We need a small ball screw slide for people who build assembly and test machines. They lose days bolting together guides, screws and bearings, and want one finished axis with a top cover, a motor mount, and adjustable home and limit sensing for a 24 V controller. They bring their own motor. Plan on 1,500 a year. It's a mid-priced product: cost matters, but nobody will forgive a sloppy slide.

It should travel 100 mm, carry 10 kg lying flat, and push 150 N with a 100 W servo (0.32 N m rated, three times that at peak). At the motor's 3,000 rpm it should do 500 mm/s. Lost motion must stay under 0.02 mm. Standing still, it must take 10,900 N pressed down on the slider, or 1,450 N along the travel. Keep it within 350 mm long without the motor, 55 mm wide (80 with the sensors), 50 mm high and 2 kg. It works indoors, in some dust, with small things dropped on it from above. Greasing once a year is as much as users will do. It bolts to their plates with ten M4 screws, in two rows 28 mm apart at 50 mm pitch. Their tooling has four M4 holes, 40 mm across by 30 mm along. The motor has a 30 mm pilot, four M3 screws on a 45 mm circle and a shaft 25 mm long; the couplings have a 6 mm bore on our side.

We have CNC mills and lathes, surface and form grinders, lasers, presses and brakes, wire benders and small moulding presses for plastic and rubber, but no thread grinder. Regular suppliers do castings, forgings, extrusions, heat treatment, plating, bearings and electronics.

The designer's answer:

**What speed and thrust fix**

500 mm/s at 3,000 rpm means a 10 mm lead. At 90% efficiency, 150 N needs 150 × 10 / (2π × 0.9) = 265 N mm, and the servo has 320. A 20 mm lead would need 530; a 5 mm lead would reach only 250 mm/s. The 55 N mm left over must cover the drag of seals, oil wick and bearings. With 10 kg and a slider of about 0.4 kg, 150 N gives 14 m/s².

The servo's peak torque gives about 540 N, which the end stops must hold. The static loads, 10,900 N down and 1,450 N along, size the guide and the screw's fixed end.

**A steel U instead of a stack**

The usual build is a base plate, two bought guides, a nut and a table. Two 12 mm miniature guides have blocks 27 mm wide; beside a 24 mm nut that makes 78 mm, against 55 allowed. One guide under the nut needs about 8 + 13 + 24 + 8 = 53 mm of height, against 50.

So one U-shaped rail, 48.6 wide and 18.5 high, is both frame and guideway. The slider runs between its walls on one row of balls a side. A bought nut inside the slider also loses: the balls' return bores come within 11.4 mm of the screw's axis, and a 24 mm nut would break into them. The nut's groove is therefore cut in the slider itself.

**Finding 100 mm of travel**

The slider with its end parts is 98.6 long. I allow 15 mm of overtravel at each end, so 130 between stops. With 2.3 mm at each end for the stops to give, that needs 233.2. The rail is 230 long, which puts the outermost base holes 15 mm from its ends. The last 3.2 mm comes from a recess in the bearing housing, which takes the slider's nose.

**Ball rows and rail walls**

Each circuit has 35 balls of 3.175 mm, and 28 in all carry load. At 45° contact, 10,900 / (28 × sin 45°) = 551 N a ball, which I estimate at 3,500 MPa in grooves of 0.52 ball diameters.

The same load spreads the U. Each wall gets 5,450 N down and as much outward. With levers of 1.2 mm from the foot's edge and 12 mm from the middle of the 4 mm floor, spread over 100 mm of rail, that is about 270 MPa in bending, and the outward pull adds 14. Normalised C45 yields at about 305, so the full static load needs a test on a bolted-down rail; if the floor takes a set, the bar must be quenched and tempered.

**A ball screw without a thread grinder**

The 12 mm shaft is cut from ready-hardened shafting, so no quench distorts its groove. The slider is 16MnCr5, cut soft and case-hardened. Both grooves are then lapped. Graded balls leave at most 0.003 mm of room; 2 × 0.003 / (sin 45° × cos 14.3°) gives 0.009 mm of lost motion.

One circuit of 1.5 loaded turns returns its 2.381 mm balls through a 4 × 0.6 steel tube on top of the slider. Each end of the tube has a tongue that lifts the balls out of the groove. This return needs a running test in both directions.

**Holding the screw**

A preloaded pair of 8 × 22 × 7 angular contact bearings at the motor end takes thrust both ways. A 6 × 17 × 6 bearing at the far end floats. A retainer with four M2.5 screws clamps the outer rings with about 3.2 kN (4 × 0.4 N m / (0.2 × 2.5 mm)).

Thrust toward the motor pries the housing off the rail. It acts 19 mm above the housing's lower edge, while the four M3 screws sit only 5.5 and 2.9 mm above it. At 1,450 N the outer pair carries 1,960 N each. A class 8.8 M3 tightens to about 2.2 kN, a tenth more than that; since the screws sit so low, the joint's upper edge may still open a little. Much higher, these screws would break into the U's channel.

Two 2.5 mm dowels place each support with 0.1 mm of play. The screw, with the slider run to that end, centres the support before its screws are tightened.

**The slider's ends: balls, oil, dirt, stops**

Each end carries an acetal cap that turns the balls round, a steel plate, an oiled felt wick and a rubber seal with a tooth in the screw's groove. Steel collars carry the clamping and stop forces past the felt.

A pair of rubber stoppers, each 8 across and 7.6 long, gives about 270 N/mm at a modulus of 20 MPa, so 540 N presses them in by 2.0 of the 2.3 mm available. The 2 mm of seal rubber in front of each steel core gives as well, so a press test must show that the seal's nose stays clear; if not, the stoppers must be longer. They absorb about ½ × 270 × 2.3² = 0.7 J. The loaded slider at full speed has 1.3 J, so the limit sensors must stop it first.

**Motor, sensors and cover**

The bracket is 52 long: the screw ends 21 mm into it and the motor shaft reaches 25 mm back, which leaves 6 mm inside the coupling. Three bought slot sensors slide along an extruded channel and are clamped where the user wants them. A flag on the slider switches them. The user solders leads to fixed connectors, so no cable moves.

A folded 1 mm steel cover, 29 wide, passes between the slider's pads, which are 31 apart. It keeps what falls from above off the screw. Beside it, 4.8 mm of the channel stays open on each side.

**Making 1,500 a year**

A drawn rail section would be cheaper per metre, but we need only 345 m a year, so the rail is milled from bar, induction-hardened and form-ground. Supports and bracket are milled aluminium, which needs no casting tools. Caps and seals, 3,000 of each, are moulded because their ball turns and lips can't sensibly be cut. Most sheet parts are laser-cut; the sensor plates, at 4,500 a year, are stamped.

**Assembly and service**

The slider is loaded with balls on the screw and gets its caps, wicks and seals there. The whole carriage then slides into the rail. The housing with its bearings follows, then the lock nut, far bearing and end plate, and last the bracket, sensors and cover. The bracket's screws lie behind the closed motor flange and need a ball-ended driver. A grease nipple in each end cap faces sideways, below the cover's edge.

**Check against the brief**

- Travel: met, 100 mm plus 15 at each end.
- Speed: to be tested; the lead gives 500 mm/s, but the ball return has yet to run at 3,000 rpm.
- 150 N from 0.32 N m: to be tested; 55 N mm is left for drag.
- 10 kg: met; 98 N is under 1% of the guide's static load.
- Lost motion: 0.009 mm calculated; to be tested, as it rests on the lapping.
- 10,900 N down: to be tested, because of the rail's floor.
- 1,450 N along: to be tested, because it is the support bearings' limit and the housing screws have only a tenth to spare; if they stretch, class 12.9 must replace them.
- Length: met, 316.5 of 350 mm over the sensor channel and the parked motor screws.
- Width: met, 48.6 of 55 mm, and 72.6 of 80 with sensors.
- Height: met, 41.4 of 50 mm over the cover screws.
- Mass: met, about 1.7 of 2 kg.
- Base, tooling, motor and coupling interfaces: met, with ten M4 holes at 28 × 50 mm, four at 40 × 30, a 30 mm pilot with M3 on 45, and a 6 mm shaft end; the cover comes off to reach the base screws.
- Home and limits: met at 24 V, if the controller's inputs suit NPN outputs; home can't be set closer than 22 mm to the near limit or 54 mm to the far one.
- Things dropped from above: missed at the edges, where 4.8 mm a side is open beside the cover. Before release, brushes that let the pads pass must close both gaps, and a test with the slider running must show that small screws dropped there stay out of the channel and that the servo still gives 150 N. Still to be worked out is how to hold the brushes under the cover, where 3.5 mm is free above the slider, with bristles that fold into the 1 mm between cover and pads.
- Dust and yearly greasing: to be tested.
- Cost: not costed; that must be done before release, and the buyer has yet to name a target price.

Three things to tell users. The cover screws stand 1.4 mm above the tooling face, so a flat plate on the slider should stay within 95 mm of length. The screw also turns back under load, so for upright use they must choose a motor with a holding brake. And their drive must brake the slider at the limit sensors and on a power cut, as the stops can't absorb full speed. The model still lacks the brushes beside the cover.

design.py (build123d, millimetres) builds the pieces and their assembly, and ends with product, the parts list, where each made piece names the folder of its shop programs. Its other words: bodies: what moves as one, the first standing still; joins: how the copies of a body hold; joints: a tree, each at 0 in the pose drawn; holds_by: the pair that keeps a setting, or hand, or load; stops: copies that meet at the end of a range; couples: gears, screws, belts and cables; order: each copy with the way it comes from, and how far; show: about six seconds of the product at work; stands: false if it is held, hung or bolted down; mounted: what a wall, door or bench holds; carries: the load of its use; yearly: how many are made in a year; spec: the ratings, loads, sizes and flows of such a product; lead: screwed in along its way; tools: tool points with their payload. Part 1 of 2:

FILE: design.py
"""Ball screw linear actuator: 48.6 mm U rail, 100 mm stroke, 10 mm lead, with cover, motor bracket and three slot sensors.

x runs along the rail from its far end toward the motor bracket, z up from the rail's feet; the sensors are on -y.
"""
from functools import cache
from math import asin, atan2, cos, degrees, hypot, pi, radians, sin, tan

from build123d import *


# Threads: coarse pitch and clearance hole
PITCH = {2: 0.4, 2.5: 0.45, 3: 0.5, 4: 0.7}
CLEAR = {2: 2.4, 2.5: 2.9, 3: 3.4, 4: 4.5}
DRILL_POINT = 140
REAM_STOCK, REAM_SHORT = 0.2, 0.5  # on the diameter, and from the drilled depth
LEAD_IN = 0.5
DRAFT = 0.5
BLANK_R = 1  # corners of sheet blanks

# Rail
RAIL_L, RAIL_W, RAIL_H = 230, 48.6, 18.5
CHANNEL_W, FLOOR_Z, FLOOR_W, SLOPE, QUENCH_R = 38.6, 5, 18, 30, 0.5
FOOT_W, FOOT_H = 8, 1
DATUM_TOP, FLANK_RELIEF = 8, 0.5
BASE_Y, BASE_PITCH, BASE_PAIRS = 14, 50, 5
BASE_COUNTERBORE, BASE_FLOOR = 7.5, 2
AXIS_Z = 20
OUTER_SCREW, INNER_SCREW = (20, 6.5), (13, 3.9)  # y, z of the M3 in the rail's ends; the inner pair is at the motor end only
RAIL_TAP = 7
DOWEL_D, DOWEL_L, DOWEL_IN, DOWEL_PLAY = 2.5, 8, 4.5, 0.1  # pressed into the rail's ends; they place each support, and leave it the room to centre on the nut's axis
FAR_DOWEL, NEAR_DOWEL = INNER_SCREW, (16.8, 3.6)  # y, z
BREAK = 0.3  # lead-in of small holes and short pilots

# Ball guide
GUIDE_BALL, GUIDE_BALLS = 3.175, 35  # in each circuit
GUIDE_Y, GUIDE_Z = 19.15, 15
# Gothic arches of 0.52 ball diameters: 28 loaded balls bear the 10,900 N at 551 N and 3,500 MPa each, and reach 4,200 MPa at 160 N m pitch and 360 N m roll
GUIDE_GROOVE, GUIDE_ARCH_R = 3.177, 1.65  # across the 45 degree contacts, and the flanks' radius; graded balls give the 69 N preload, and are drawn nominal
ROOT_W, ROOT_DEPTH = 1, 2.35  # the wheel's run-out at the root, from the ball's middle; in the rail it takes the retainer wire
EASE, EASE_L = 0.15, 1.5  # the slider's grooves open by so much at both ends, so that each ball takes up its load on a ramp
TURN_R, RETURN_BORE = 3.5, 3.5
TURN_Y = GUIDE_Y - TURN_R
WIRE_D, WIRE_Y, WIRE_LEG, WIRE_BEND = 0.5, 21.05, 4.5, 2.3
HOOK_L, HOOK_ANGLE = 1.6, 30  # each leg ends in a hook behind the cap's wall, where the backing plate locks it

# Ball screw
SCREW_D, LEAD, TURNS = 12, 10, 1.5
SCREW_BALL, BALL_CIRCLE_R = 2.381, 6.25
SCREW_GROOVE, ARCH_R = 2.384, 1.3  # gothic arch, as above; balls graded in 0.001 steps leave 0.003 of room at most, which is 0.009 of backlash
NUT_BALLS, TUBE_BALLS = 26, 14
NUT_X, NUT_BORE, NUT_END, NUT_RELIEF = -10, 12.8, 4, 15.4  # from the slider's middle; a whole lead off it, so that one seal fits the groove at both ends
PICK_UP = 18  # degrees of helix from the last loaded ball to the tube's leg, where the tongue meets the ball
TUBE_D, TUBE_WALL, TUBE_BEND, TUBE_SEAT = 4, 0.6, 6, 4.1
TUBE_END_Z, FUNNEL_D, FUNNEL_ANGLE = 21.4, 2.9, 60  # the tube stands on its seats' floors, where funnels blend the nut's groove into its bore
MOUTH_Y, MOUTH_Z = 6.15, 24.5  # each leg is cut back so far round the screw's crest
TONGUE_Z, TONGUE_BACK, TONGUE_W, TONGUE_T = 22.2, 0.1, 0.6, 0.15  # the tongue's tip, 0.1 clear of the screw's groove; its straight side lies TONGUE_BACK behind the leg's axis
TONGUE_FLARE, TONGUE_BEVEL = 30, 20  # degrees: it widens to 1.9 and thickens to the full wall, where a ball's blow at 3,000 rpm (7 N) gives 140 MPa
POCKET_L, POCKET_W, POCKET_R, POCKET_Z = 21, 20, 3, 29.5
BEND_SLOTS = [(4.5, 27.5), (1.2, 25.4)]  # length and floor of the two steps under each bend
CLAMP_T, CLAMP_W, CLAMP_HOLE, CLAMP_SLOPE, CLAMP_TAP = 0.6, 5, 8.3, 60, 4.2
CLAMP_NIP = 0.2  # the strap is formed so much lower than the tube, and its screws draw it down
LEG_X = LEAD * (TURNS / 2 + PICK_UP / 360)
TUBE_SPAN = 2 * hypot(LEG_X, BALL_CIRCLE_R)
TUBE_ANGLE = degrees(atan2(BALL_CIRCLE_R, LEG_X))
TUBE_Z = POCKET_Z + TUBE_D / 2

# Slider
STROKE, STROKE_LIMIT = 100, 130
SLIDER_X = 120.5
BODY_L, BODY_W, BODY_Z, BODY_FLAT = 48, 38, 6.5, 18.4
PAD_TOP, PAD_GAP, PAD_UNDER, PAD_LEDGE, SADDLE_Z = 40, 31, 30, 21, 34
NECK_W, NECK_Z = 36.8, 27
PAD_HOLES, PAD_TAP, PAD_DRILL = (30, 40), 8, 10.2  # four M4 for the load, drilled right through the pads
STACK_Y, STACK_TAP = 12, 8
CAP_PIN, CAP_PIN_D, CAP_PIN_L, CAP_PIN_PLAY = (8, 10.3), 2.5, 2.5, 0.08  # y, z of the two pins that put each cap's turns in line with the bores
FLAG_HOLE_X, FLAG_HOLE_Z, FLAG_TAP = 21, 23.3, 5

# End stack: cap, backing plate, lubrication unit, seal
STACK_W, STACK_Z, STACK_SHOULDER, STACK_TOP, STACK_TOP_W, STACK_R = 37.4, 6.7, 26, 33, 20, 1.8
TONGUE_LUG, LUBE_LUG, SEAL_LUG = 3, 3.5, 3.6  # noses in the rail's grooves; the cap's is clear, the other two press on the flanks
CAP_L, CAP_BORE, CAP_FLOOR, CAP_SHALLOW = 10.4, 18, 2, 3.4
TURN_D, TONGUE_FROM, TONGUE_TO = 3.44, 1.9, 7  # the cap's tongue begins where the turn's wall leaves it a lip of 0.15
RETURN_GUIDE_R, RETURN_GUIDE_H, SEAT_PLAY = 2.1, 5.2, 0.1
VESTIGE_W, VESTIGE_H, VESTIGE_DEPTH = 1.6, 0.6, 1.3  # room at each end of the seat for the vestige of the guide's gate
GREASE_Z, GREASE_THREAD = 30, 6  # M3 for the nipple
GALLERY_W, GALLERY_TOP, OIL_WAY_W, OIL_WAY_DEPTH = 10.2, 31.9, 1.4, 2.5  # grease passages to the screw and to the ball turns
CAP_CORING = [([(14.8, 18.8), (17.2, 18.8), (17.2, 24.5), (10.6, 24.5), (10.6, 22.7), (14.8, 22.7)], CAP_L - CAP_FLOOR),
              ([(10.2, 17.2), (8.8, 13.6), (17.2, 13.6), (17.2, 17.2)], CAP_SHALLOW),
              ([(4.6, 8.2), (8.8, 8.2), (12.4, 10.3), (12.4, 12), (7.6, 12), (4.6, 10)], CAP_L - CAP_FLOOR)]  # corners (y, z) and depth
PLATE_T, PLATE_BORE, PLATE_INSET, CORE_INSET = 0.8, 16, 0.1, 0.8
LUBE_T, WIPE_BORE = 6, 11.4  # the bore presses on the screw, and swells into its groove
COLLAR_D, COLLAR_BORE = 4.5, 2.7
STOP_COLLAR, COLLAR_WAIST = (14.2, 15), 3  # y, z of the collars that take the stoppers' force from the seal's core to the cap
COLLARS = [(STACK_Y, AXIS_Z), STOP_COLLAR]
SEAL_T, SEAL_L, SEAL_BOSS, SEAL_TIP, SEAL_LIP, SEAL_HEAD_ROOM = 2.8, 8.1, 22, 20, 1.5, 6
LIP_BORE, TOOTH_SQUEEZE = 11.4, 0.15  # the lip presses on the screw's crest, and its tooth into the groove
PLATE_AT = BODY_L / 2 + CAP_L
LUBE_AT = PLATE_AT + PLATE_T
SEAL_AT = LUBE_AT + LUBE_T

# End supports
SUPPORT_Z, SUPPORT_TOP, CORNER = 1, 37.5, 1
END_PLATE_T, END_EAR, END_NOTCH_R = 9, 4, 4
FAR_BEARING = (6, 17, 6)  # 606ZZ
FAR_SEAT, CLIP_ROOM_D, CLIP_ROOM_L = 6.5, 13, 8.2  # deeper than the bearing sits, so that it floats
HOUSING_L, HOUSING_EAR, HOUSING_LUG = 22, 4.5, 4
BELLY_W, BELLY_Z, NOTCH_Z, NOTCH_R, KEY_WAY_W = 27, 7, 12, 3.5, 32
NOTCH_L = HOUSING_L - HOUSING_EAR - HOUSING_LUG
FIXED_BEARING = (8, 22, 7)  # matched 708A pair, face to face: the retainer closes the outer rings to their preload
SHAFT_SEAL = (12, 18, 3)  # G 12x18x3
BEARING_AT = 6.5
FIXING_X, FIXING_TAP = 4.5, 6.6  # M3 for the cover and the sensor rail, from the rail's ends
SPARE_HOUSING, SPARE_END_Z, SPARE_TAP = [(10, 25), (18.5, 25)], 26, 5  # M3 for accessories
STOPPER_Y, STOPPER_Z, STOPPER_D, STEM_D, STEM_L = 14.6, 14.5, 8, 3.5, 3.5
STEM_SQUEEZE, STEM_ROOM = 0.4, 0.6  # the rubber stem is thicker and shorter than its hole
BUFFER = 2.3  # what the stoppers can give before a seal's nose meets anything
STOPPER_L = SEAL_L - SEAL_T + BUFFER
FAR_STOP = SEAL_AT + SEAL_L + BUFFER  # the slider's middle when it meets the far stoppers
NOSE_ROOM_D, STOPPER_ROOM = 22.5, 9.4  # the recess in the housing that takes the seal's nose and the near stoppers
NOSE_ROOM_L = STROKE_LIMIT + 2 * FAR_STOP - RAIL_L
RETAINER_D, RETAINER_T, RETAINER_BORE, RETAINER_PCD, RETAINER_TAP = 32, 2.5, 18, 27, 6.5
RETAINER_NIP = 0.7  # the flange stands off the housing even on the narrowest matched pair (ISO 492), so that the screws' whole force goes into the outer rings
SEAL_GAP, GAP_FROM, GAP_TO = 0.2, -1.4, 1.1  # a land in its bore closes round the outer spacer, and keeps the bearings' grease in; from the flange's back
RETAINER_SPIGOT = HOUSING_L + RETAINER_NIP - BEARING_AT - 2 * FIXED_BEARING[2]
SPACER_D, SPACER_L = SHAFT_SEAL[0], 4  # one on each side of the bearing pair; the inner one is its shoulder and the shaft seal's track
LOCK_NUT_FLATS, LOCK_NUT_L, LOCK_THREAD, LOCK_PITCH = 14, 6, 8, 1  # a hexagon; its socket, 20 across, passes between the retainer's screws
NUT_FACE_D, NUT_BEVEL = 13.6, 1.5
LOCK_PAD_D, LOCK_PAD_T = 2.4, 0.6
FIT = 0.03

# Screw shaft, along x
SHAFT_FROM, SHAFT_TO, DRIVE_END_D, DRIVE_END_L = -7.9, 273, 6, 12
NECK_D, NECK_L = 8.5, 0.6
SHAFT_FLATS, FLATS_AT, FLATS_L = 10, 221, 7  # a spanner holds the screw here against the lock nut; no ball runs so far
FAR_JOURNAL_D = FAR_BEARING[0] + 0.006  # m5
FAR_BEARING_AT = -FAR_BEARING[2]
CLIP_GROOVE_D, CLIP_GROOVE_W = 5, 0.75  # for DIN 6799 5
RELIEF_D, RELIEF_L, CENTRE_D = 6.5, 2, 2
PAIR_AT = RAIL_L + BEARING_AT
JOURNAL_AT = PAIR_AT - SPACER_L
SPACER_AT = PAIR_AT + 2 * FIXED_BEARING[2]
LOCK_NUT_AT = SPACER_AT + SPACER_L

# Motor bracket
BRACKET_L, BRACKET_W, REAR_T, FRONT_T, FRONT_H = 52, 48, 10, 6.5, 39
REAR_H, REAR_Z = SUPPORT_TOP - SUPPORT_Z, (SUPPORT_TOP + SUPPORT_Z) / 2  # flush with the housing
WEB_H, WINDOW_W, WINDOW_R, REAR_FILLET, FRONT_FILLET, FLANGE_R = 15, 34, 4.5, 2, 4, 1.5
MOTOR_PILOT, MOTOR_PCD = 30, 45  # 38 mm servo flange, four M3
BRACKET_HOLES, BRACKET_TAP = (2 * OUTER_SCREW[0], 2 * (AXIS_Z - OUTER_SCREW[1])), 7.2
BRACKET_AT = RAIL_L + HOUSING_L

# Cover
COVER_W, COVER_T, COVER_BEND, COVER_LIP, COVER_GAP, COVER_HOLE_Y = 29, 1, 0.8, 4, 1, 7.5
COVER_L, COVER_TAB_W = RAIL_L + 2 * END_PLATE_T, 25

# Sensor rail, sensors and flag
TRACK_H, TRACK_D, TRACK_WALL, TRACK_SLOT, TRACK_R = 9, 6.2, 1.2, 3.4, 0.4
TRACK_L, TRACK_TAB, TRACK_CORNER = 249, 8, 2.5
TRACK_SPACER_D, TRACK_SPACER_T = 7, 1
TRACK_BACK = RAIL_W / 2 + TRACK_SPACER_T
SLOT_NUT = (22, 6, 3)
CARRIER_W, CARRIER_T, CARRIER_BEND, CARRIER_HOLE_X, SHELF_Z, SHELF_OUT = 20, 1.5, 1, 7, 7, 24
THREAD_COLLAR = 1.3  # drawn down from the shelf to lengthen the sensor's M3
SENSOR_Y = -41.3
SENSOR_HOLES = (13, 7)  # EE-SX674 either way round
SENSOR_W, SENSOR_H, SENSOR_SLOT, SENSOR_BASE, SENSOR_FOOT, SENSOR_BACK, SENSOR_BODY, TOWER_L = 13.6, 15.5, 5, 3, 9.5, 12, 7, 6
PLUG_L, PLUG_W, PLUG_H, PIN_Z, PIN_PITCH, PIN_L, TERMINAL_L = 9.5, 13, 4, 5.3, 2.54, 5.5, 6
SENSORS = {"far limit": (24, 0), "home": (192, 180), "near limit": (215, 0)}  # x before it is set (all three outside the flag's travel), and the connector's way
FLAG_L, FLAG_H, FLAG_T, FLAG_BEND, FLAG_W, FLAG_TOP, FLAG_TIP, FLAG_RELIEF = 50, 6, 1, 1, 12, 27.3, 16.3, 1.2


# ---------------------------------------------------------------- helpers

def outline(points):
    """A face through corners (u, v), or (u, v, radius) where a corner is rounded."""
    face = Face(Wire.make_polygon([(p[0], p[1], 0) for p in points]))
    for u, v, radius in (p for p in points if len(p) == 3):
        face = face.fillet_2d(radius, [face.vertices().sort_by_distance((u, v, 0))[0]])
    return face if face.normal_at().Z > 0 else -face


def both_sides(half):
    """The corners of a section that is symmetric about u = 0, from those of its right half."""
    return half + [(-p[0], *p[1:]) for p in reversed(half)]


def facing(point, way):
    """A place at point whose z axis points along way."""
    return Plane(point, z_dir=way).location


def turned(profile):
    """A solid of revolution about z from corners (radius, z)."""
    with BuildPart() as part:
        with BuildSketch(Plane.XZ):
            add(outline(profile))
        revolve(axis=Axis.Z)
    return part.part


def ring(bore, d, length, edge=0.2):
    """A bush from z = 0 to length with its outer edges broken."""
    return turned([(bore / 2, 0), (d / 2 - edge, 0), (d / 2, edge), (d / 2, length - edge), (d / 2 - edge, length), (bore / 2, length)])


def drill_depth(d, depth):
    """How deep the core hole of a blind thread goes at its full diameter."""
    return depth + 2 * PITCH[d]


@cache
def tapped_hole(d, depth, drilled=None):
    """What drill and tap take out below z = 0."""
    core, end = (d - PITCH[d]) / 2, drilled or drill_depth(d, depth)
    return turned([(0, 0), (d / 2, 0), (d / 2, -depth), (core, -depth), (core, -end), (0, -end - core / tan(radians(DRILL_POINT / 2)))])


@cache
def seat(d, depth, edge=LEAD_IN):
    """A bore below z = 0 with its lead-in."""
    return turned([(0, 0), (d / 2 + edge, 0), (d / 2, -edge), (d / 2, -depth), (0, -depth)])


def ream_depth(depth):
    """How deep the hole for a pin that goes in by depth is drilled."""
    return depth + 1


@cache
def pin_hole(d, depth):
    """What drill and reamer take out below z = 0 for a pin that goes in by depth."""
    core, end = (d - REAM_STOCK) / 2, ream_depth(depth)
    return turned([(0, 0), (d / 2 + BREAK, 0), (d / 2, -BREAK), (d / 2, REAM_SHORT - end), (core, REAM_SHORT - end), (core, -end),
                   (0, -end - core / tan(radians(DRILL_POINT / 2)))])


def square(across, high):
    """Four (y, z) about the screw's axis."""
    return [(sy * across / 2, AXIS_Z + sz * high / 2) for sy in (-1, 1) for sz in (-1, 1)]


def bolt_circle(d):
    return square(d * sin(pi / 4), d * sin(pi / 4))


def pair(y, z):
    return [(-y, z), (y, z)]


ARCH_OFFSET = (ARCH_R - SCREW_GROOVE / 2) * sin(pi / 4)  # each flank's centre lies so far beyond the ball's
ARCH_ROOT = asin(ARCH_OFFSET / ARCH_R)
HELIX_ANGLE = atan2(LEAD, 2 * pi * BALL_CIRCLE_R)


def flank_point(angle, way):
    """(radius, z) of the gothic arch in a plane through the axis, at angle from its root; way is 1 in the nut, -1 on the shaft."""
    across, radius = ARCH_R * sin(angle) - ARCH_OFFSET, BALL_CIRCLE_R + way * (ARCH_R * cos(angle) - ARCH_OFFSET)
    behind = across * sin(HELIX_ANGLE)
    return hypot(radius, behind), across * cos(HELIX_ANGLE) + LEAD * atan2(behind, radius) / (2 * pi)


def groove_turn(deeper=0):
    """One right-handed turn of the balls' track about z, from (BALL_CIRCLE_R, 0, 0) upward: the arches of shaft and nut together."""
    with BuildPart() as turn:
        with BuildSketch(Plane.XZ):
            with BuildLine():
                for way in (-1, 1):
                    flank = [flank_point(angle, way) for angle in (ARCH_ROOT, pi / 4, pi / 2 - ARCH_ROOT)]
                    for side in (-1, 1):
                        ThreePointArc(*[(r - deeper, side * z) for r, z in flank])
            make_face()
        sweep(path=Edge.make_helix(LEAD, LEAD, BALL_CIRCLE_R), is_frenet=True)
    return turn.part


def along_x(x):
    """Lays a turned piece on the screw's axis: its z along x, its x along y."""
    return Plane((x, 0, AXIS_Z), x_dir=(0, 1, 0), z_dir=(1, 0, 0)).location


# ---------------------------------------------------------------- guide and screw

GROOVE_PHASE = NUT_X + TURNS * LEAD / 2  # x from the slider's middle at which the groove crosses +y
BASE_HOLES = [(RAIL_L / 2 + (k - (BASE_PAIRS - 1) / 2) * BASE_PITCH, side * BASE_Y) for k in range(BASE_PAIRS) for side in (-1, 1)]
DOWELS = [facing((x, y, z), (way, 0, 0)) for x, way, spot in ((0, -1, FAR_DOWEL), (RAIL_L, 1, NEAR_DOWEL)) for y, z in pair(*spot)]
CHANNEL_CORNER_Z = FLOOR_Z + (CHANNEL_W - FLOOR_W) / 2 * tan(radians(SLOPE))
BODY_CORNER_Z = BODY_Z + (BODY_W - BODY_FLAT) / 2 * tan(radians(SLOPE))
PAD_CORNER_Z = PAD_UNDER + (RAIL_W / 2 - PAD_LEDGE) * tan(radians(SLOPE))
FUNNEL_L = FUNNEL_D / 2 / tan(radians(FUNNEL_ANGLE / 2))
CLAMP_HOLES = [(NUT_X - side * CLAMP_HOLE * sin(radians(TUBE_ANGLE)), side * CLAMP_HOLE * cos(radians(TUBE_ANGLE))) for side in (-1, 1)]


def guide_flank(height, stock=0):
    """How far a guide groove reaches from the ball's middle at that height above it."""
    beyond = (GUIDE_ARCH_R - GUIDE_GROOVE / 2) * sin(pi / 4)  # each flank's centre lies so far past the ball's, both ways
    return ((GUIDE_ARCH_R - stock) ** 2 - (height + beyond) ** 2) ** 0.5 - beyond


def guide_tracks():
    """The section of both rows of guide balls: the gothic arches of rail and slider together, with their root grooves."""
    tip = guide_flank(0)
    with BuildSketch() as track:
        with BuildLine():
            for a, b in (((tip, 0), (0, tip)), ((0, tip), (-tip, 0)), ((-tip, 0), (0, -tip)), ((0, -tip), (tip, 0))):
                RadiusArc(a, b, -GUIDE_ARCH_R)
        make_face()
        Rectangle(2 * ROOT_DEPTH, ROOT_W)
    return [Pos(y, z) * track.sketch for y, z in pair(GUIDE_Y, GUIDE_Z)]


def make_rail():
    outer, inner, upper = RAIL_W / 2, CHANNEL_W / 2, RAIL_W / 2 - FLANK_RELIEF
    foot_in, foot_out = BASE_Y - FOOT_W / 2, BASE_Y + FOOT_W / 2
    with BuildPart() as rail:
        with BuildSketch(Plane.YZ):
            add(outline(both_sides([
                (foot_in - FOOT_H, FOOT_H), (foot_in, 0), (foot_out, 0), (foot_out + FOOT_H, FOOT_H),
                (outer - CORNER, FOOT_H), (outer, FOOT_H + CORNER), (outer, DATUM_TOP), (upper, DATUM_TOP + FLANK_RELIEF),
                (upper, RAIL_H - LEAD_IN), (upper - LEAD_IN, RAIL_H), (inner + LEAD_IN, RAIL_H), (inner, RAIL_H - LEAD_IN),
                (inner, CHANNEL_CORNER_Z, QUENCH_R), (FLOOR_W / 2, FLOOR_Z)])))
            add(guide_tracks(), mode=Mode.SUBTRACT)
        extrude(amount=RAIL_L)
        # Base holes for M4 socket screws
        with BuildSketch(Plane.XY.offset(BASE_FLOOR)):
            with Locations(*BASE_HOLES):
                Circle(BASE_COUNTERBORE / 2)
        extrude(amount=CHANNEL_CORNER_Z, mode=Mode.SUBTRACT)
        with Locations(*BASE_HOLES):
            Hole(CLEAR[4] / 2, BASE_FLOOR)
        # Threads and dowel holes for the two supports
        with Locations(*[facing((0, y, z), (-1, 0, 0)) for y, z in pair(*OUTER_SCREW)],
                       *[facing((RAIL_L, y, z), (1, 0, 0)) for y, z in pair(*OUTER_SCREW) + pair(*INNER_SCREW)]):
            add(tapped_hole(3, RAIL_TAP), mode=Mode.SUBTRACT)
        with Locations(*DOWELS):
            add(pin_hole(DOWEL_D, DOWEL_IN), mode=Mode.SUBTRACT)
    return rail.part


def make_slider():
    flank, neck, pad = BODY_W / 2, NECK_W / 2, RAIL_W / 2
    with BuildPart() as slider:
        with BuildSketch(Plane.YZ):
            add(outline(both_sides([
                (BODY_FLAT / 2, BODY_Z), (flank, BODY_CORNER_Z), (flank, NECK_Z), (neck, NECK_Z, QUENCH_R), (neck, PAD_UNDER, QUENCH_R),
                (PAD_LEDGE, PAD_UNDER), (pad, PAD_CORNER_Z), (pad, PAD_TOP - LEAD_IN), (pad - LEAD_IN, PAD_TOP),
                (PAD_GAP / 2 + LEAD_IN, PAD_TOP), (PAD_GAP / 2, PAD_TOP - LEAD_IN), (PAD_GAP / 2, SADDLE_Z, QUENCH_R)])))
            add(guide_tracks(), mode=Mode.SUBTRACT)
            with Locations(*pair(TURN_Y - TURN_R, GUIDE_Z)):
                Circle(RETURN_BORE / 2, mode=Mode.SUBTRACT)
            with Locations((0, AXIS_Z)):
                Circle(NUT_BORE / 2, mode=Mode.SUBTRACT)
        extrude(amount=BODY_L / 2, both=True)
        # At both ends the grooves are eased, the return bores bevelled, and two holes reamed for the cap's pins
        on_ends = lambda y, z: [facing((end * BODY_L / 2, side * y, z), (end, 0, 0)) for end in (-1, 1) for side in (-1, 1)]
        with Locations(*on_ends(GUIDE_Y, GUIDE_Z)):
            Cone(GUIDE_GROOVE / 2 - EASE, GUIDE_GROOVE / 2 + EASE, 2 * EASE_L, align=(Align.CENTER, Align.CENTER, Align.MAX), mode=Mode.SUBTRACT)
        with Locations(*on_ends(TURN_Y - TURN_R, GUIDE_Z)):
            Cone(0, RETURN_BORE / 2 + BREAK, RETURN_BORE / 2 + BREAK, align=(Align.CENTER, Align.CENTER, Align.MAX), mode=Mode.SUBTRACT)
        with Locations(*on_ends(*CAP_PIN)):
            add(pin_hole(CAP_PIN_D, CAP_PIN_L), mode=Mode.SUBTRACT)
        # The ball nut: a groove in the bore, which runs out into a grease room
        with Locations(along_x(BODY_L / 2)):
            add(seat(NUT_RELIEF, BODY_L / 2 - NUT_END), mode=Mode.SUBTRACT)
        turn = groove_turn()
        for k in range(-3, 1):
            with Locations(along_x(GROOVE_PHASE + k * LEAD)):
                add(turn, mode=Mode.SUBTRACT)
        # Pocket, slots and seats for the return tube
        with BuildSketch(Plane.XY.offset(POCKET_Z)):
            with Locations((NUT_X, 0)):
                RectangleRounded(POCKET_L, POCKET_W, POCKET_R)
        extrude(amount=SADDLE_Z - POCKET_Z, mode=Mode.SUBTRACT)
        fillet(slider.edges().filter_by_position(Axis.Z, POCKET_Z, POCKET_Z).filter_by(Plane.XY), QUENCH_R)
        for length, floor in BEND_SLOTS:
            with BuildSketch(Plane.XY.offset(floor)):
                with Locations((NUT_X, 0)), PolarLocations((TUBE_SPAN - length) / 2, 2, TUBE_ANGLE):
                    SlotCenterToCenter(length, TUBE_SEAT)
            extrude(amount=POCKET_Z - floor, mode=Mode.SUBTRACT)
        with Locations((NUT_X, 0, TUBE_END_Z)), PolarLocations(TUBE_SPAN / 2, 2, TUBE_ANGLE):
            Cylinder(TUBE_SEAT / 2, POCKET_Z - TUBE_END_Z, align=(Align.CENTER, Align.CENTER, Align.MIN), mode=Mode.SUBTRACT)
            Cone(0, FUNNEL_D / 2, FUNNEL_L, align=(Align.CENTER, Align.CENTER, Align.MAX), mode=Mode.SUBTRACT)
        with Locations(*[(x, y, POCKET_Z) for x, y in CLAMP_HOLES]):
            add(tapped_hole(2, CLAMP_TAP), mode=Mode.SUBTRACT)
        # Threads for the load, the end stacks and the flag
        with Locations((0, 0, PAD_TOP)), GridLocations(*PAD_HOLES, 2, 2):
            add(tapped_hole(4, PAD_TAP, PAD_DRILL), mode=Mode.SUBTRACT)
        with Locations(*on_ends(STACK_Y, AXIS_Z)):
            add(tapped_hole(2.5, STACK_TAP), mode=Mode.SUBTRACT)
        with Locations(*[facing((end * FLAG_HOLE_X, side * flank, FLAG_HOLE_Z), (0, side, 0)) for end in (-1, 1) for side in (-1, 1)]):
            add(tapped_hole(3, FLAG_TAP), mode=Mode.SUBTRACT)
    return slider.part


def shaft_profile():
    """(radius, z) from the far end to the drive end, without the clip groove."""
    far, crest, journal, drive = FAR_JOURNAL_D / 2, SCREW_D / 2, FIXED_BEARING[0] / 2, DRIVE_END_D / 2
    thread_to = SHAFT_TO - DRIVE_END_L
    return [(far - BREAK, SHAFT_FROM), (far, SHAFT_FROM + BREAK), (far, 0), (NECK_D / 2, 0), (NECK_D / 2, NECK_L),
            (crest - LEAD_IN, NECK_L), (crest, NECK_L + LEAD_IN), (crest, JOURNAL_AT - BREAK), (crest - BREAK, JOURNAL_AT), (journal, JOURNAL_AT),
            (journal, LOCK_NUT_AT - RELIEF_L), (RELIEF_D / 2, LOCK_NUT_AT - RELIEF_L), (RELIEF_D / 2, LOCK_NUT_AT), (LOCK_THREAD / 2, LOCK_NUT_AT),
            (LOCK_THREAD / 2, thread_to - 0.7), (LOCK_THREAD / 2 - 0.7, thread_to), (drive, thread_to), (drive, SHAFT_TO - LEAD_IN), (drive - LEAD_IN, SHAFT_TO)]


def make_screw_shaft():
    centre = CENTRE_D / 2 / tan(radians(30))
    with BuildPart() as shaft:
        add(turned([(0, SHAFT_FROM + centre), (CENTRE_D / 2, SHAFT_FROM), *shaft_profile(), (CENTRE_D / 2, SHAFT_TO), (0, SHAFT_TO - centre)]))
        with BuildSketch(Plane.XY.offset(FAR_BEARING_AT)):
            Circle(FAR_BEARING[0])
            Circle(CLIP_GROOVE_D / 2, mode=Mode.SUBTRACT)
        extrude(amount=-CLIP_GROOVE_W, mode=Mode.SUBTRACT)
        turn, first = groove_turn(), (SLIDER_X + GROOVE_PHASE) % LEAD - LEAD
        for k in range(RAIL_L // LEAD + 2):
            with Locations((0, 0, first + k * LEAD)):
                add(turn, mode=Mode.SUBTRACT)
        with BuildSketch(Plane.XY.offset(FLATS_AT)):
            with GridLocations(0, SHAFT_FLATS + SCREW_D, 1, 2):
                Rectangle(SCREW_D, SCREW_D)
        extrude(amount=FLATS_L, mode=Mode.SUBTRACT)
    return shaft.part


def tube_path(end_z):
    """The return tube's centre line about the nut's middle, with both legs down to end_z."""
    with BuildLine() as path:
        FilletPolyline((-LEG_X, -BALL_CIRCLE_R, end_z), (-LEG_X, -BALL_CIRCLE_R, TUBE_Z),
                       (LEG_X, BALL_CIRCLE_R, TUBE_Z), (LEG_X, BALL_CIRCLE_R, end_z), radius=TUBE_BEND)
    return path.wire()


TONGUE_X, TONGUE_Y = LEG_X - TONGUE_BACK, BALL_CIRCLE_R - TUBE_D / 2 + TUBE_WALL - TONGUE_T  # the straight side, and the back of the tip
TONGUE_L = MOUTH_Z - TONGUE_Z


def tube_mouth():
    """What is cut from the leg on +y: its side toward the screw, all but a tongue that dips into the groove and ramps the balls out."""
    with BuildPart() as tongue:
        with BuildSketch(Plane.XZ):
            add(outline([(TONGUE_X, TONGUE_Z), (TONGUE_X + TONGUE_W, TONGUE_Z), (TONGUE_X + TONGUE_W + TONGUE_L * tan(radians(TONGUE_FLARE)), MOUTH_Z), (TONGUE_X, MOUTH_Z)]))
        extrude(amount=-MOUTH_Y)
        with BuildSketch(Plane.YZ):
            add(outline([(0, TONGUE_Z), (TONGUE_Y, TONGUE_Z), (TONGUE_Y - TONGUE_L * tan(radians(TONGUE_BEVEL)), MOUTH_Z), (0, MOUTH_Z)]))
        extrude(amount=TUBE_SPAN, mode=Mode.SUBTRACT)
    with BuildPart() as mouth:
        with Locations((LEG_X, MOUTH_Y, MOUTH_Z)):
            Box(2 * TUBE_D, TUBE_D, MOUTH_Z - TUBE_END_Z, align=(Align.CENTER, Align.MAX, Align.MAX))
        add(tongue.part, mode=Mode.SUBTRACT)
    return mouth.part


def make_return_tube():
    path, mouth = tube_path(TUBE_END_Z), tube_mouth()
    with BuildPart() as tube:
        with BuildSketch(Plane((-LEG_X, -BALL_CIRCLE_R, TUBE_END_Z))):
            Circle(TUBE_D / 2)
            Circle(TUBE_D / 2 - TUBE_WALL, mode=Mode.SUBTRACT)
        sweep(path=path)
        with PolarLocations(0, 2):
            add(mouth, mode=Mode.SUBTRACT)
    return tube.part


def bent_section(corners, t):
    """The section of bent sheet t thick, from the corners (u, v) or (u, v, inside radius) of its middle line."""
    with BuildSketch() as section:
        with BuildLine():
            FilletPolyline(*[p[:2] for p in corners], radius=[p[2] + t / 2 for p in corners[1:-1]])
        trace(line_width=t)
    return section.sketch


CLAMP_CREST = TUBE_D / 2 - CLAMP_NIP + (TUBE_D + CLAMP_T) / 2 / cos(radians(CLAMP_SLOPE))  # where the middle lines of the two slopes meet
CLAMP_FOOT = (CLAMP_CREST - CLAMP_T / 2) / tan(radians(CLAMP_SLOPE))
CLAMP_END = CLAMP_HOLE + CLAMP_W / 2
CLAMP_SECTION = [(-CLAMP_END, CLAMP_T / 2), (-CLAMP_FOOT, CLAMP_T / 2, CLAMP_T), (0, CLAMP_CREST, TUBE_D / 2),
                 (CLAMP_FOOT, CLAMP_T / 2, CLAMP_T), (CLAMP_END, CLAMP_T / 2)]


def make_tube_clamp():
    section = bent_section(CLAMP_SECTION, CLAMP_T)
    with BuildPart() as clamp:
        extrude(Plane.XZ * section, CLAMP_W / 2, both=True)
        with BuildSketch():
            SlotOverall(2 * CLAMP_END, CLAMP_W)
            with GridLocations(2 * CLAMP_HOLE, 0, 2, 1):
                Circle(CLEAR[2] / 2, mode=Mode.SUBTRACT)
        extrude(amount=CLAMP_CREST, mode=Mode.INTERSECT)
    return clamp.part


WIRE_X = PLATE_AT - WIRE_D / 2
HOOK_WAY = Vector(0, 1, 0).rotate(Axis.Z, HOOK_ANGLE)  # from the tip toward the leg
HOOK_TIP = Vector(-WIRE_X, -WIRE_LEG, 0) - HOOK_WAY * HOOK_L


def make_retainer_wire():
    """Keeps the loaded balls in the slider while it is out of the rail; its legs are sprung into the end caps."""
    with BuildPart() as wire:
        with BuildLine():
            FilletPolyline(*both_sides([(HOOK_TIP.X, HOOK_TIP.Y), (-WIRE_X, -WIRE_LEG), (-WIRE_X, 0)]), radius=WIRE_BEND)
        with BuildSketch(Plane(HOOK_TIP, z_dir=HOOK_WAY)):
            Circle(WIRE_D / 2)
        sweep()
    return wire.part


# ---------------------------------------------------------------- end stack (x = 0 is the face toward the slider)

def stack_corners(inset=0):
    """The outline that cap, plate, lubrication unit and seal share."""
    side, top, low = STACK_W / 2 - inset, STACK_TOP_W / 2 - inset, STACK_Z + inset
    flat = BODY_FLAT / 2 - inset * tan(radians(SLOPE / 2))
    convex = max(STACK_R - inset, 0.8)
    return both_sides([(flat, low, convex), (side, low + (side - flat) * tan(radians(SLOPE)), convex), (side, STACK_SHOULDER - inset, convex),
                       (top, STACK_SHOULDER - inset, STACK_R + inset), (top, STACK_TOP - inset, convex)])


def lugs(width):
    """The two noses that reach into the rail's grooves."""
    with BuildSketch() as noses:
        with Locations(*pair(GUIDE_Y - 0.5, GUIDE_Z)):
            SlotCenterToCenter(1, width)
    return noses.sketch


def return_guide_profile(play=0):
    """Half a spool: (radius, z) with the balls' track as its waist."""
    with BuildSketch() as profile:
        Rectangle(RETURN_GUIDE_R + play, RETURN_GUIDE_H + 2 * play, align=(Align.MIN, Align.CENTER))
        with Locations((TURN_R, 0)):
            Circle(TURN_D / 2, mode=Mode.SUBTRACT)
    return profile.sketch


def make_return_guide():
    """The inner wall of a ball turn."""
    with BuildPart() as guide:
        revolve(Plane.YZ * return_guide_profile(), Axis.Z, -180)
    return guide.part


def turn_rooms():
    """The two half-round rooms in which the guide balls turn, with the seats of the return guides and the oil ways from the bore."""
    with BuildSketch() as profile:
        add(outline([(0, -TURN_D / 2 - 0.1), (TURN_R, -TURN_D / 2), (TURN_R, TURN_D / 2), (0, TURN_D / 2 + 0.1)]))
        with Locations((TURN_R, 0)):
            Circle(TURN_D / 2)
        add(return_guide_profile(SEAT_PLAY))
    with BuildPart() as room:
        revolve(Plane.YZ * profile.sketch, Axis.Z, -180)
        with BuildSketch(Plane.YZ):
            with Locations((-TURN_R - 3, 0)):
                Rectangle(5, OIL_WAY_W)
        extrude(amount=OIL_WAY_DEPTH)
        with BuildSketch(Plane.YZ):
            with Locations((0, -RETURN_GUIDE_H / 2), (0, RETURN_GUIDE_H / 2)):
                Rectangle(VESTIGE_W, 2 * VESTIGE_H)
        extrude(amount=VESTIGE_DEPTH)
    return [Pos(0, y, z) * Rot(90 - 90 * y / TURN_Y, 0, 0) * room.part for y, z in pair(TURN_Y, GUIDE_Z)]


def moulded_end_cap():
    pin = (CAP_PIN_D - CAP_PIN_PLAY) / 2
    with BuildPart() as cap:
        with BuildSketch(Plane.YZ):
            add(outline(stack_corners()))
        extrude(amount=CAP_L, taper=DRAFT)
        # Tongues scoop the balls out of the rail's grooves
        extrude(Plane.YZ.offset(TONGUE_FROM) * lugs(TONGUE_LUG), TONGUE_TO - TONGUE_FROM, taper=DRAFT)
        add(turn_rooms(), mode=Mode.SUBTRACT)
        with Locations(*[facing((0, y, z), (-1, 0, 0)) for y, z in pair(*CAP_PIN)]):
            add(turned([(0, 0), (pin, 0), (pin, CAP_PIN_L - BREAK), (pin - BREAK, CAP_PIN_L), (0, CAP_PIN_L)]))
        # Bore, grease gallery, screw holes and coring open toward the backing plate
        with BuildSketch(Plane.YZ.offset(CAP_L)):
            with Locations((0, AXIS_Z)):
                Circle(CAP_BORE / 2)
            with Locations((STACK_TOP_W / 2 - GREASE_THREAD, AXIS_Z)):
                Rectangle(GALLERY_W, GALLERY_TOP - AXIS_Z, align=(Align.MAX, Align.MIN))
            with Locations(*pair(STACK_Y, AXIS_Z)):
                Circle(CLEAR[2.5] / 2)
        extrude(amount=-CAP_L, taper=DRAFT, mode=Mode.SUBTRACT)
        for corners, depth in CAP_CORING:
            for side in (-1, 1):
                with BuildSketch(Plane.YZ.offset(CAP_L)):
                    add(outline([(side * y, z, 0.6) for y, z in corners]))
                extrude(amount=-depth, taper=DRAFT, mode=Mode.SUBTRACT)
        with BuildSketch(Plane.YZ.offset(CAP_L)):
            with Locations(*pair(STACK_W / 2, GUIDE_Z)):
                Rectangle(WIRE_LEG + 1, WIRE_D + 0.1)
        extrude(amount=-WIRE_D, mode=Mode.SUBTRACT)
    return cap.part


def make_end_cap():
    with BuildPart() as cap:
        add(moulded_end_cap())
        # The nipple's thread opens into the gallery; a side pin cores it
        with Locations(facing((CAP_L / 2, STACK_TOP_W / 2, GREASE_Z), (0, 1, 0))):
            add(tapped_hole(3, GREASE_THREAD + 1.2), mode=Mode.SUBTRACT)
    return cap.part


def stack_plate(inset):
    with BuildPart() as plate:
        with BuildSketch(Plane.YZ):
            add(outline(stack_corners(inset)))
            with Locations((0, AXIS_Z)):
                Circle(PLATE_BORE / 2, mode=Mode.SUBTRACT)
            with Locations(*pair(STACK_Y, AXIS_Z)):
                Circle(CLEAR[2.5] / 2, mode=Mode.SUBTRACT)
        extrude(amount=PLATE_T)
    return plate.part


def make_backing_plate():
    return stack_plate(PLATE_INSET)


def make_seal_core():
    return stack_plate(CORE_INSET)


def lubrication_outline():
    with BuildSketch() as shape:
        add(outline(stack_corners()))
        add(lugs(LUBE_LUG))
    return shape.face()


def collar_holes():
    """On each side the seats of two collars, joined by a waist."""
    with BuildSketch() as holes:
        for side in (-1, 1):
            upper, lower = (Vector(side * y, z) for y, z in COLLARS)
            with Locations(upper, lower):
                Circle(COLLAR_D / 2)
            SlotCenterPoint((upper + lower) / 2, lower, COLLAR_WAIST)
    return holes.faces()


def make_lubrication_unit():
    """A wick that holds 2.3 g of oil, and wipes it onto the screw and both rail grooves; the nipples take grease once a year."""
    with BuildPart() as unit:
        with BuildSketch(Plane.YZ):
            add(lubrication_outline())
            with Locations((0, AXIS_Z)):
                Circle(WIPE_BORE / 2, mode=Mode.SUBTRACT)
            add(collar_holes(), mode=Mode.SUBTRACT)
        extrude(amount=LUBE_T)
    return unit.part


def make_collar():
    return ring(COLLAR_BORE, COLLAR_D, LUBE_T)


def seal_room():
    """The hollow behind the seal's lip, about z. The lip has the screw's own section: a tooth on it fills the ball groove."""
    lip = SEAL_L - SEAL_LIP / 2
    groove_at = (GROOVE_PHASE - SEAL_AT) % LEAD  # where the groove crosses +x, just before the lip
    with BuildPart() as tooth:
        with Locations(Pos(0, 0, groove_at - LEAD / 2) * Rot(0, 0, 180)):
            add(groove_turn(TOOTH_SQUEEZE))
        with Locations((0, 0, lip)):
            Box(SEAL_BOSS, SEAL_BOSS, SEAL_L - lip, align=(Align.CENTER, Align.CENTER, Align.MIN), mode=Mode.INTERSECT)
    with BuildPart() as room:
        add(turned([(0, 0), (PLATE_BORE / 2, 0), (PLATE_BORE / 2, PLATE_T), (PLATE_BORE / 2 - 0.6, SEAL_L - SEAL_LIP), (LIP_BORE / 2, lip), (LIP_BORE / 2, SEAL_L), (0, SEAL_L)]))
        add(tooth.part, mode=Mode.SUBTRACT)
    return room.part


def make_end_seal():
    room = seal_room()
    with BuildPart() as seal:
        with BuildSketch(Plane.YZ):
            add(outline(stack_corners()))
            add(lugs(SEAL_LUG))
        extrude(amount=SEAL_T)
        with Locations(along_x(0)):
            add(turned([(0, SEAL_T), (SEAL_BOSS / 2, SEAL_T), (SEAL_TIP / 2, SEAL_L), (0, SEAL_L)]))
            add(room, mode=Mode.SUBTRACT)
        with BuildSketch(Plane.YZ):
            add(outline(stack_corners(CORE_INSET)))
        extrude(amount=PLATE_T, mode=Mode.SUBTRACT)
        with BuildSketch(Plane.YZ):
            with Locations(*pair(STACK_Y, AXIS_Z)):
                Circle(SEAL_HEAD_ROOM / 2)
        extrude(amount=SEAL_L, mode=Mode.SUBTRACT)
    return seal.part


# ---------------------------------------------------------------- supports and bracket (x = 0 is the face toward the rail)

def chamfered_box(width, low, high):
    half = width / 2
    return both_sides([(half - CORNER, low), (half, low + CORNER), (half, high - CORNER), (half - CORNER, high)])


def support_threads(x, spare):
    """Places of the M3 for cover and sensor rail at x, and of the spare ones at (x, z)."""
    sides = lambda x, z: [facing((x, side * RAIL_W / 2, z), (0, side, 0)) for side in (-1, 1)]
    return [Pos(x, y, z) for y, z in pair(COVER_HOLE_Y, SUPPORT_TOP)] + sides(x, AXIS_Z), [place for x, z in spare for place in sides(x, z)]


def make_end_plate():
    fixing, spare = support_threads(-FIXING_X, [(-FIXING_X, SPARE_END_Z)])
    with BuildPart() as plate:
        with BuildSketch(Plane.YZ):
            add(outline(chamfered_box(RAIL_W, SUPPORT_Z, SUPPORT_TOP)))
        extrude(amount=-END_PLATE_T)
        chamfer(plate.faces().sort_by(Axis.X)[0].edges(), LEAD_IN)
        # Corner notches for the screw heads
        with BuildSketch(Plane.YZ.offset(-END_EAR)):
            with Locations(*pair(OUTER_SCREW[0] + END_NOTCH_R, OUTER_SCREW[1] - END_NOTCH_R)):
                RectangleRounded(4 * END_NOTCH_R, 4 * END_NOTCH_R, END_NOTCH_R)
        extrude(amount=-END_PLATE_T, mode=Mode.SUBTRACT)
        with Locations(*[facing((0, y, z), (1, 0, 0)) for y, z in pair(*OUTER_SCREW)]):
            Hole(CLEAR[3] / 2, END_EAR)
        with Locations(along_x(0)):
            add(seat(FAR_BEARING[1], FAR_SEAT), mode=Mode.SUBTRACT)
            Hole(CLIP_ROOM_D / 2, CLIP_ROOM_L)
        with Locations(*[facing((0, y, z), (1, 0, 0)) for y, z in pair(STOPPER_Y, STOPPER_Z)]):
            add(seat(STEM_D, STEM_L), mode=Mode.SUBTRACT)
        with Locations(*[facing((0, y, z), (1, 0, 0)) for y, z in pair(*FAR_DOWEL)]):
            add(pin_hole(DOWEL_D + DOWEL_PLAY, DOWEL_L - DOWEL_IN), mode=Mode.SUBTRACT)
        with Locations(*fixing):
            add(tapped_hole(3, FIXING_TAP), mode=Mode.SUBTRACT)
        with Locations(*spare):
            add(tapped_hole(3, SPARE_TAP), mode=Mode.SUBTRACT)
    return plate.part


def nose_room():
    """(y, z): a round for the seal's nose, with a lobe out to each stopper."""
    with BuildSketch() as room:
        with Locations((0, AXIS_Z)):
            Circle(NOSE_ROOM_D / 2)
        for y, z in pair(STOPPER_Y, STOPPER_Z):
            SlotCenterPoint((y / 2, (z + AXIS_Z) / 2), (y, z), STOPPER_ROOM)
    return room.face()

def make_bearing_housing():
    fixing, spare = support_threads(FIXING_X, SPARE_HOUSING)
    with BuildPart() as housing:
        with BuildSketch(Plane.YZ):
            add(outline(chamfered_box(RAIL_W, SUPPORT_Z, SUPPORT_TOP)))
        extrude(amount=HOUSING_L)
        # The underside is cut away for the rail screws and their key
        with BuildSketch():
            with Locations((HOUSING_EAR, 0)):
                Rectangle(NOTCH_L, RAIL_W, align=(Align.MIN, Align.CENTER))
                Rectangle(HOUSING_L, KEY_WAY_W, align=(Align.MIN, Align.CENTER))
        extrude(amount=BELLY_Z, mode=Mode.SUBTRACT)
        with BuildSketch():
            with Locations((HOUSING_EAR + NOTCH_L / 2, 0)), GridLocations(0, BELLY_W + RAIL_W, 1, 2):
                RectangleRounded(NOTCH_L, RAIL_W, NOTCH_R)
        extrude(amount=NOTCH_Z, mode=Mode.SUBTRACT)
        with Locations(*[facing((0, y, z), (1, 0, 0)) for y, z in pair(*OUTER_SCREW) + pair(*INNER_SCREW)]):
            Hole(CLEAR[3] / 2, HOUSING_EAR)
        with Locations(*[facing((0, y, z), (-1, 0, 0)) for y, z in pair(*NEAR_DOWEL)]):
            add(pin_hole(DOWEL_D + DOWEL_PLAY, DOWEL_L - DOWEL_IN), mode=Mode.SUBTRACT)
        with Locations(along_x(HOUSING_L)):
            add(seat(FIXED_BEARING[1], HOUSING_L - BEARING_AT, BREAK), mode=Mode.SUBTRACT)
        extrude(Plane.YZ * nose_room(), NOSE_ROOM_L, dir=(1, 0, 0), mode=Mode.SUBTRACT)
        with Locations(facing((NOSE_ROOM_L, 0, AXIS_Z), (-1, 0, 0))):
            add(seat(SHAFT_SEAL[1], BEARING_AT - NOSE_ROOM_L), mode=Mode.SUBTRACT)
        with Locations(*[facing((NOSE_ROOM_L, y, z), (-1, 0, 0)) for y, z in pair(STOPPER_Y, STOPPER_Z)]):
            add(seat(STEM_D, STEM_L), mode=Mode.SUBTRACT)
        with Locations(*[facing((HOUSING_L, y, z), (1, 0, 0)) for y, z in bolt_circle(RETAINER_PCD)]):
            add(tapped_hole(2.5, RETAINER_TAP), mode=Mode.SUBTRACT)
        with Locations(*[facing((HOUSING_L, y, z), (1, 0, 0)) for y, z in square(*BRACKET_HOLES)]):
            add(tapped_hole(4, BRACKET_TAP), mode=Mode.SUBTRACT)
        with Locations(*fixing):
            add(tapped_hole(3, FIXING_TAP), mode=Mode.SUBTRACT)
        with Locations(*spare):
            add(tapped_hole(3, SPARE_TAP), mode=Mode.SUBTRACT)
    return housing.part


def retainer_profile():
    """z = 0 is the flange's back; the spigot clamps the outer rings, and the rim is the bracket's pilot."""
    bore, spigot, rim = RETAINER_BORE / 2, (FIXED_BEARING[1] - FIT) / 2, (RETAINER_D - FIT) / 2
    return [(bore, -RETAINER_SPIGOT), (spigot - BREAK, -RETAINER_SPIGOT), (spigot, BREAK - RETAINER_SPIGOT), (spigot, 0), (rim, 0),
            (rim, RETAINER_T - BREAK), (rim - BREAK, RETAINER_T), (bore, RETAINER_T)]


def make_bearing_retainer():
    with BuildPart() as retainer:
        add(turned(retainer_profile()))
        with BuildSketch(Plane.XY.offset(GAP_FROM)):
            Circle(RETAINER_BORE / 2)
            Circle(SPACER_D / 2 + SEAL_GAP, mode=Mode.SUBTRACT)
        extrude(amount=GAP_TO - GAP_FROM)
        with Locations((0, 0, RETAINER_T)), PolarLocations(RETAINER_PCD / 2, 4, 45):
            Hole(CLEAR[2.5] / 2, RETAINER_T)
    return retainer.part


def make_spacer():
    """The bore's chamfers clear the radius in the shaft's shoulder."""
    with BuildPart() as spacer:
        with BuildSketch():
            Circle(SPACER_D / 2)
            Circle((FIXED_BEARING[0] + FIT) / 2, mode=Mode.SUBTRACT)
        extrude(amount=SPACER_L)
        chamfer(spacer.edges().filter_by(GeomType.CIRCLE), BREAK)
    return spacer.part


def make_lock_nut():
    face = NUT_FACE_D / 2
    with BuildPart() as nut:
        with BuildSketch():
            RegularPolygon(LOCK_NUT_FLATS / 2, 6, major_radius=False)
        extrude(amount=LOCK_NUT_L)
        # Both faces are bevelled at 30 degrees across the corners
        add(turned([(LOCK_THREAD / 2, 0), (face, 0), (face + NUT_BEVEL, NUT_BEVEL * tan(radians(SLOPE))), (face + NUT_BEVEL, LOCK_NUT_L - NUT_BEVEL * tan(radians(SLOPE))),
                    (face, LOCK_NUT_L), (LOCK_THREAD / 2, LOCK_NUT_L)]), mode=Mode.INTERSECT)
        with Locations(facing((0, LOCK_NUT_FLATS / 2, LOCK_NUT_L / 2), (0, 1, 0))):
            Cylinder(3 / 2, LOCK_NUT_FLATS / 2, align=(Align.CENTER, Align.CENTER, Align.MAX), mode=Mode.SUBTRACT)
    return nut.part


def make_lock_pad():
    """Keeps the set screw's point off the shaft's thread."""
    with BuildPart() as pad:
        Cylinder(LOCK_PAD_D / 2, LOCK_PAD_T, align=(Align.CENTER, Align.CENTER, Align.MIN))
    return pad.part


def make_stopper():
    stem, tip = (STEM_D + STEM_SQUEEZE) / 2, STEM_ROOM - STEM_L
    return turned([(0, tip), (stem - LEAD_IN, tip), (stem, tip + LEAD_IN), (stem, 0), (STOPPER_D / 2 + 0.3, 0), (STOPPER_D / 2, STOPPER_L, 0.8), (0, STOPPER_L)])


def make_motor_bracket():
    front = BRACKET_L - FRONT_T
    with BuildPart() as bracket:
        with BuildSketch(Plane.YZ):
            with Locations((0, REAR_Z)):
                RectangleRounded(BRACKET_W, REAR_H, FLANGE_R)
        extrude(amount=REAR_T)
        with BuildSketch(Plane.YZ.offset(front)):
            with Locations((0, AXIS_Z)):
                RectangleRounded(BRACKET_W, FRONT_H, FLANGE_R)
        extrude(amount=FRONT_T)
        # Side webs, blended into both flanges
        with BuildSketch(Plane.XZ):
            with Locations(((REAR_T + front) / 2, AXIS_Z)):
                Rectangle(front - REAR_T, WEB_H + 2 * FRONT_FILLET)
            for up in (-1, 1):
                web = AXIS_Z + up * WEB_H / 2
                add(outline([(REAR_T, web, REAR_FILLET), (front, web, FRONT_FILLET), (front, web + up * FRONT_H), (REAR_T, web + up * FRONT_H)]), mode=Mode.SUBTRACT)
        extrude(amount=BRACKET_W / 2, both=True)
        with BuildSketch():
            with Locations(((REAR_T + front) / 2, 0)):
                RectangleRounded(front - REAR_T, WINDOW_W, WINDOW_R)
        extrude(amount=2 * AXIS_Z, mode=Mode.SUBTRACT)
        with Locations(facing((0, 0, AXIS_Z), (-1, 0, 0))):
            add(seat(RETAINER_D, REAR_T + WINDOW_R), mode=Mode.SUBTRACT)
        with Locations(along_x(BRACKET_L)):
            add(seat(MOTOR_PILOT, FRONT_T + WINDOW_R), mode=Mode.SUBTRACT)
        with BuildSketch(Plane.YZ):
            with Locations(*square(*BRACKET_HOLES)):
                Circle(CLEAR[4] / 2)
        extrude(amount=REAR_T, mode=Mode.SUBTRACT)
        with BuildSketch(Plane.YZ.offset(front)):
            with Locations(*bolt_circle(MOTOR_PCD)):
                Circle(3 / 2)
        extrude(amount=FRONT_T, mode=Mode.SUBTRACT)
    return bracket.part


# ---------------------------------------------------------------- cover and sensor set

COVER_HOLES = [(end * (RAIL_L / 2 + FIXING_X), side * COVER_HOLE_Y) for end in (-1, 1) for side in (-1, 1)]
COVER_SECTION = both_sides([((COVER_T - COVER_W) / 2, COVER_T - COVER_LIP), ((COVER_T - COVER_W) / 2, COVER_T / 2, COVER_BEND)])


def make_cover():
    section = bent_section(COVER_SECTION, COVER_T)
    with BuildPart() as cover:
        extrude(Plane.YZ * section, RAIL_L / 2 - COVER_GAP, both=True)
        with BuildSketch():
            RectangleRounded(COVER_L, COVER_TAB_W, BLANK_R)
        extrude(amount=COVER_T)
        with Locations(*COVER_HOLES):
            Hole(CLEAR[3] / 2)
    return cover.part


def track_section():
    """(z, depth from the back) of the C channel for M3 slot nuts."""
    half, room, r = TRACK_H / 2, TRACK_H / 2 - TRACK_WALL, TRACK_R
    return both_sides([(half, 0, r), (half, TRACK_D, r), (TRACK_SLOT / 2, TRACK_D, r), (TRACK_SLOT / 2, TRACK_D - TRACK_WALL, r),
                       (room, TRACK_D - TRACK_WALL, r), (room, TRACK_WALL, r)])


def make_sensor_rail():
    """Its back lies on y = 0, and it opens toward -y."""
    with BuildPart() as track:
        with BuildSketch(Plane.YZ):
            add(outline([(-depth, z, r) for z, depth, r in track_section()]))
        extrude(amount=TRACK_L / 2, both=True)
        # At both ends only the back is left, as a tab with cut corners
        with BuildSketch(Plane.XZ.offset(TRACK_WALL)):
            with GridLocations(TRACK_L, 0, 2, 1):
                Rectangle(2 * TRACK_TAB, TRACK_H)
        extrude(amount=TRACK_D, mode=Mode.SUBTRACT)
        with BuildSketch(Plane.XZ):
            with GridLocations(TRACK_L, TRACK_H, 2, 2):
                RegularPolygon(TRACK_CORNER, 4)
            with GridLocations(RAIL_L + 2 * FIXING_X, 0, 2, 1):
                Circle(CLEAR[3] / 2)
        extrude(amount=TRACK_WALL, mode=Mode.SUBTRACT)
    return track.part


def make_rail_spacer():
    with BuildPart() as spacer:
        with BuildSketch():
            Circle(TRACK_SPACER_D / 2)
            Circle(CLEAR[3] / 2, mode=Mode.SUBTRACT)
        extrude(amount=TRACK_SPACER_T)
    return spacer.part


def make_slot_nut():
    with BuildPart() as nut:
        with BuildSketch():
            Rectangle(*SLOT_NUT[:2])
            with GridLocations(2 * CARRIER_HOLE_X, 0, 2, 1):
                Circle(3 / 2, mode=Mode.SUBTRACT)
        extrude(amount=SLOT_NUT[2])
    return nut.part


CARRIER_BACK = -TRACK_BACK - TRACK_D
CARRIER_TOP, SHELF_END = AXIS_Z + TRACK_H / 2, -RAIL_W / 2 - SHELF_OUT
CARRIER_SECTION = [(CARRIER_BACK - CARRIER_T / 2, CARRIER_TOP), (CARRIER_BACK - CARRIER_T / 2, SHELF_Z - CARRIER_T / 2, CARRIER_BEND),
                   (SHELF_END, SHELF_Z - CARRIER_T / 2)]


def make_sensor_plate():
    section, wall = bent_section(CARRIER_SECTION, CARRIER_T), CARRIER_SECTION[0][0]
    with BuildPart() as plate:
        extrude(Plane.YZ * section, CARRIER_W / 2, both=True)
        ends = plate.edges().filter_by(Axis.Y).group_by(Axis.Z)[-1] + plate.edges().filter_by(Axis.Z).group_by(Axis.Y)[0]
        fillet(ends, BLANK_R)
        with Locations(*[facing((x, wall, z), (0, -1, 0)) for x, z in pair(CARRIER_HOLE_X, AXIS_Z)]):
            Hole(CLEAR[3] / 2, CARRIER_T)
        with Locations((0, SENSOR_Y, SHELF_Z - CARRIER_T)), GridLocations(*SENSOR_HOLES, 2, 2):
            Cylinder((3 + CARRIER_T) / 2, THREAD_COLLAR, align=(Align.CENTER, Align.CENTER, Align.MAX))
            Hole(3 / 2, CARRIER_T)
    return plate.part


FLAG_SECTION = [(-(BODY_W + FLAG_T) / 2, FLAG_HOLE_Z), (-(BODY_W + FLAG_T) / 2, FLAG_TOP - FLAG_T / 2, FLAG_BEND),
                (SENSOR_Y, FLAG_TOP - FLAG_T / 2, FLAG_BEND), (SENSOR_Y, FLAG_TIP)]
FLAG_RELIEF_Z = FLAG_TOP - FLAG_BEND - 1.5 * FLAG_T


def make_flag():
    section = bent_section(FLAG_SECTION, FLAG_T)
    with BuildPart() as flag:
        with BuildSketch(Plane.XZ.offset(BODY_W / 2)):
            with Locations((0, FLAG_HOLE_Z)):
                RectangleRounded(FLAG_L, FLAG_H, BLANK_R)
            with Locations(*pair(FLAG_HOLE_X, FLAG_HOLE_Z)):
                Circle(CLEAR[3] / 2, mode=Mode.SUBTRACT)
            with Locations((0, FLAG_RELIEF_Z)):
                Rectangle(FLAG_W + 2 * FLAG_RELIEF, FLAG_H, align=(Align.CENTER, Align.MIN), mode=Mode.SUBTRACT)
        extrude(amount=FLAG_T)
        extrude(Plane.YZ * section, FLAG_W / 2, both=True)
    return flag.part


# ---------------------------------------------------------------- bought parts

PIN_YS = [(k - 1.5) * PIN_PITCH for k in range(4)]
LAMP = (2.4, 3.6, 0.4)
LAMP_AT = (TOWER_L / 2 + 2.5, 0, SENSOR_BODY)


def make_photo_sensor():
    """The beam crosses the slot at x = 0; the four terminals point along +x."""
    with BuildPart() as sensor:
        with BuildSketch(Plane.XZ):
            add(outline([(-SENSOR_FOOT, 0), (SENSOR_BACK - 3, 0), (SENSOR_BACK - 3, SENSOR_BASE), (SENSOR_BACK, SENSOR_BASE), (SENSOR_BACK, SENSOR_BODY),
                         (TOWER_L / 2, SENSOR_BODY), (TOWER_L / 2, SENSOR_H, 0.8), (-TOWER_L / 2, SENSOR_H, 0.8), (-TOWER_L / 2, SENSOR_BASE), (-SENSOR_FOOT, SENSOR_BASE)]))
        extrude(amount=SENSOR_W / 2, both=True)
        with Locations((0, 0, SENSOR_BODY)):
            Box(TOWER_L, SENSOR_SLOT, SENSOR_H, align=(Align.CENTER, Align.CENTER, Align.MIN), mode=Mode.SUBTRACT)
        with Locations((-SENSOR_HOLES[0] / 2, 0)), GridLocations(0, SENSOR_HOLES[1], 1, 2):
            Hole(3.5 / 2, SENSOR_BASE)
        with Locations(*[(SENSOR_BACK, y, PIN_Z) for y in PIN_YS]):
            Box(TERMINAL_L, 0.8, 0.3, align=(Align.MIN, Align.CENTER, Align.CENTER))
    return sensor.part


def make_sensor_lamp():
    with BuildPart() as lamp:
        with BuildSketch():
            RectangleRounded(*LAMP[:2], 0.6)
        extrude(amount=LAMP[2])
    return lamp.part
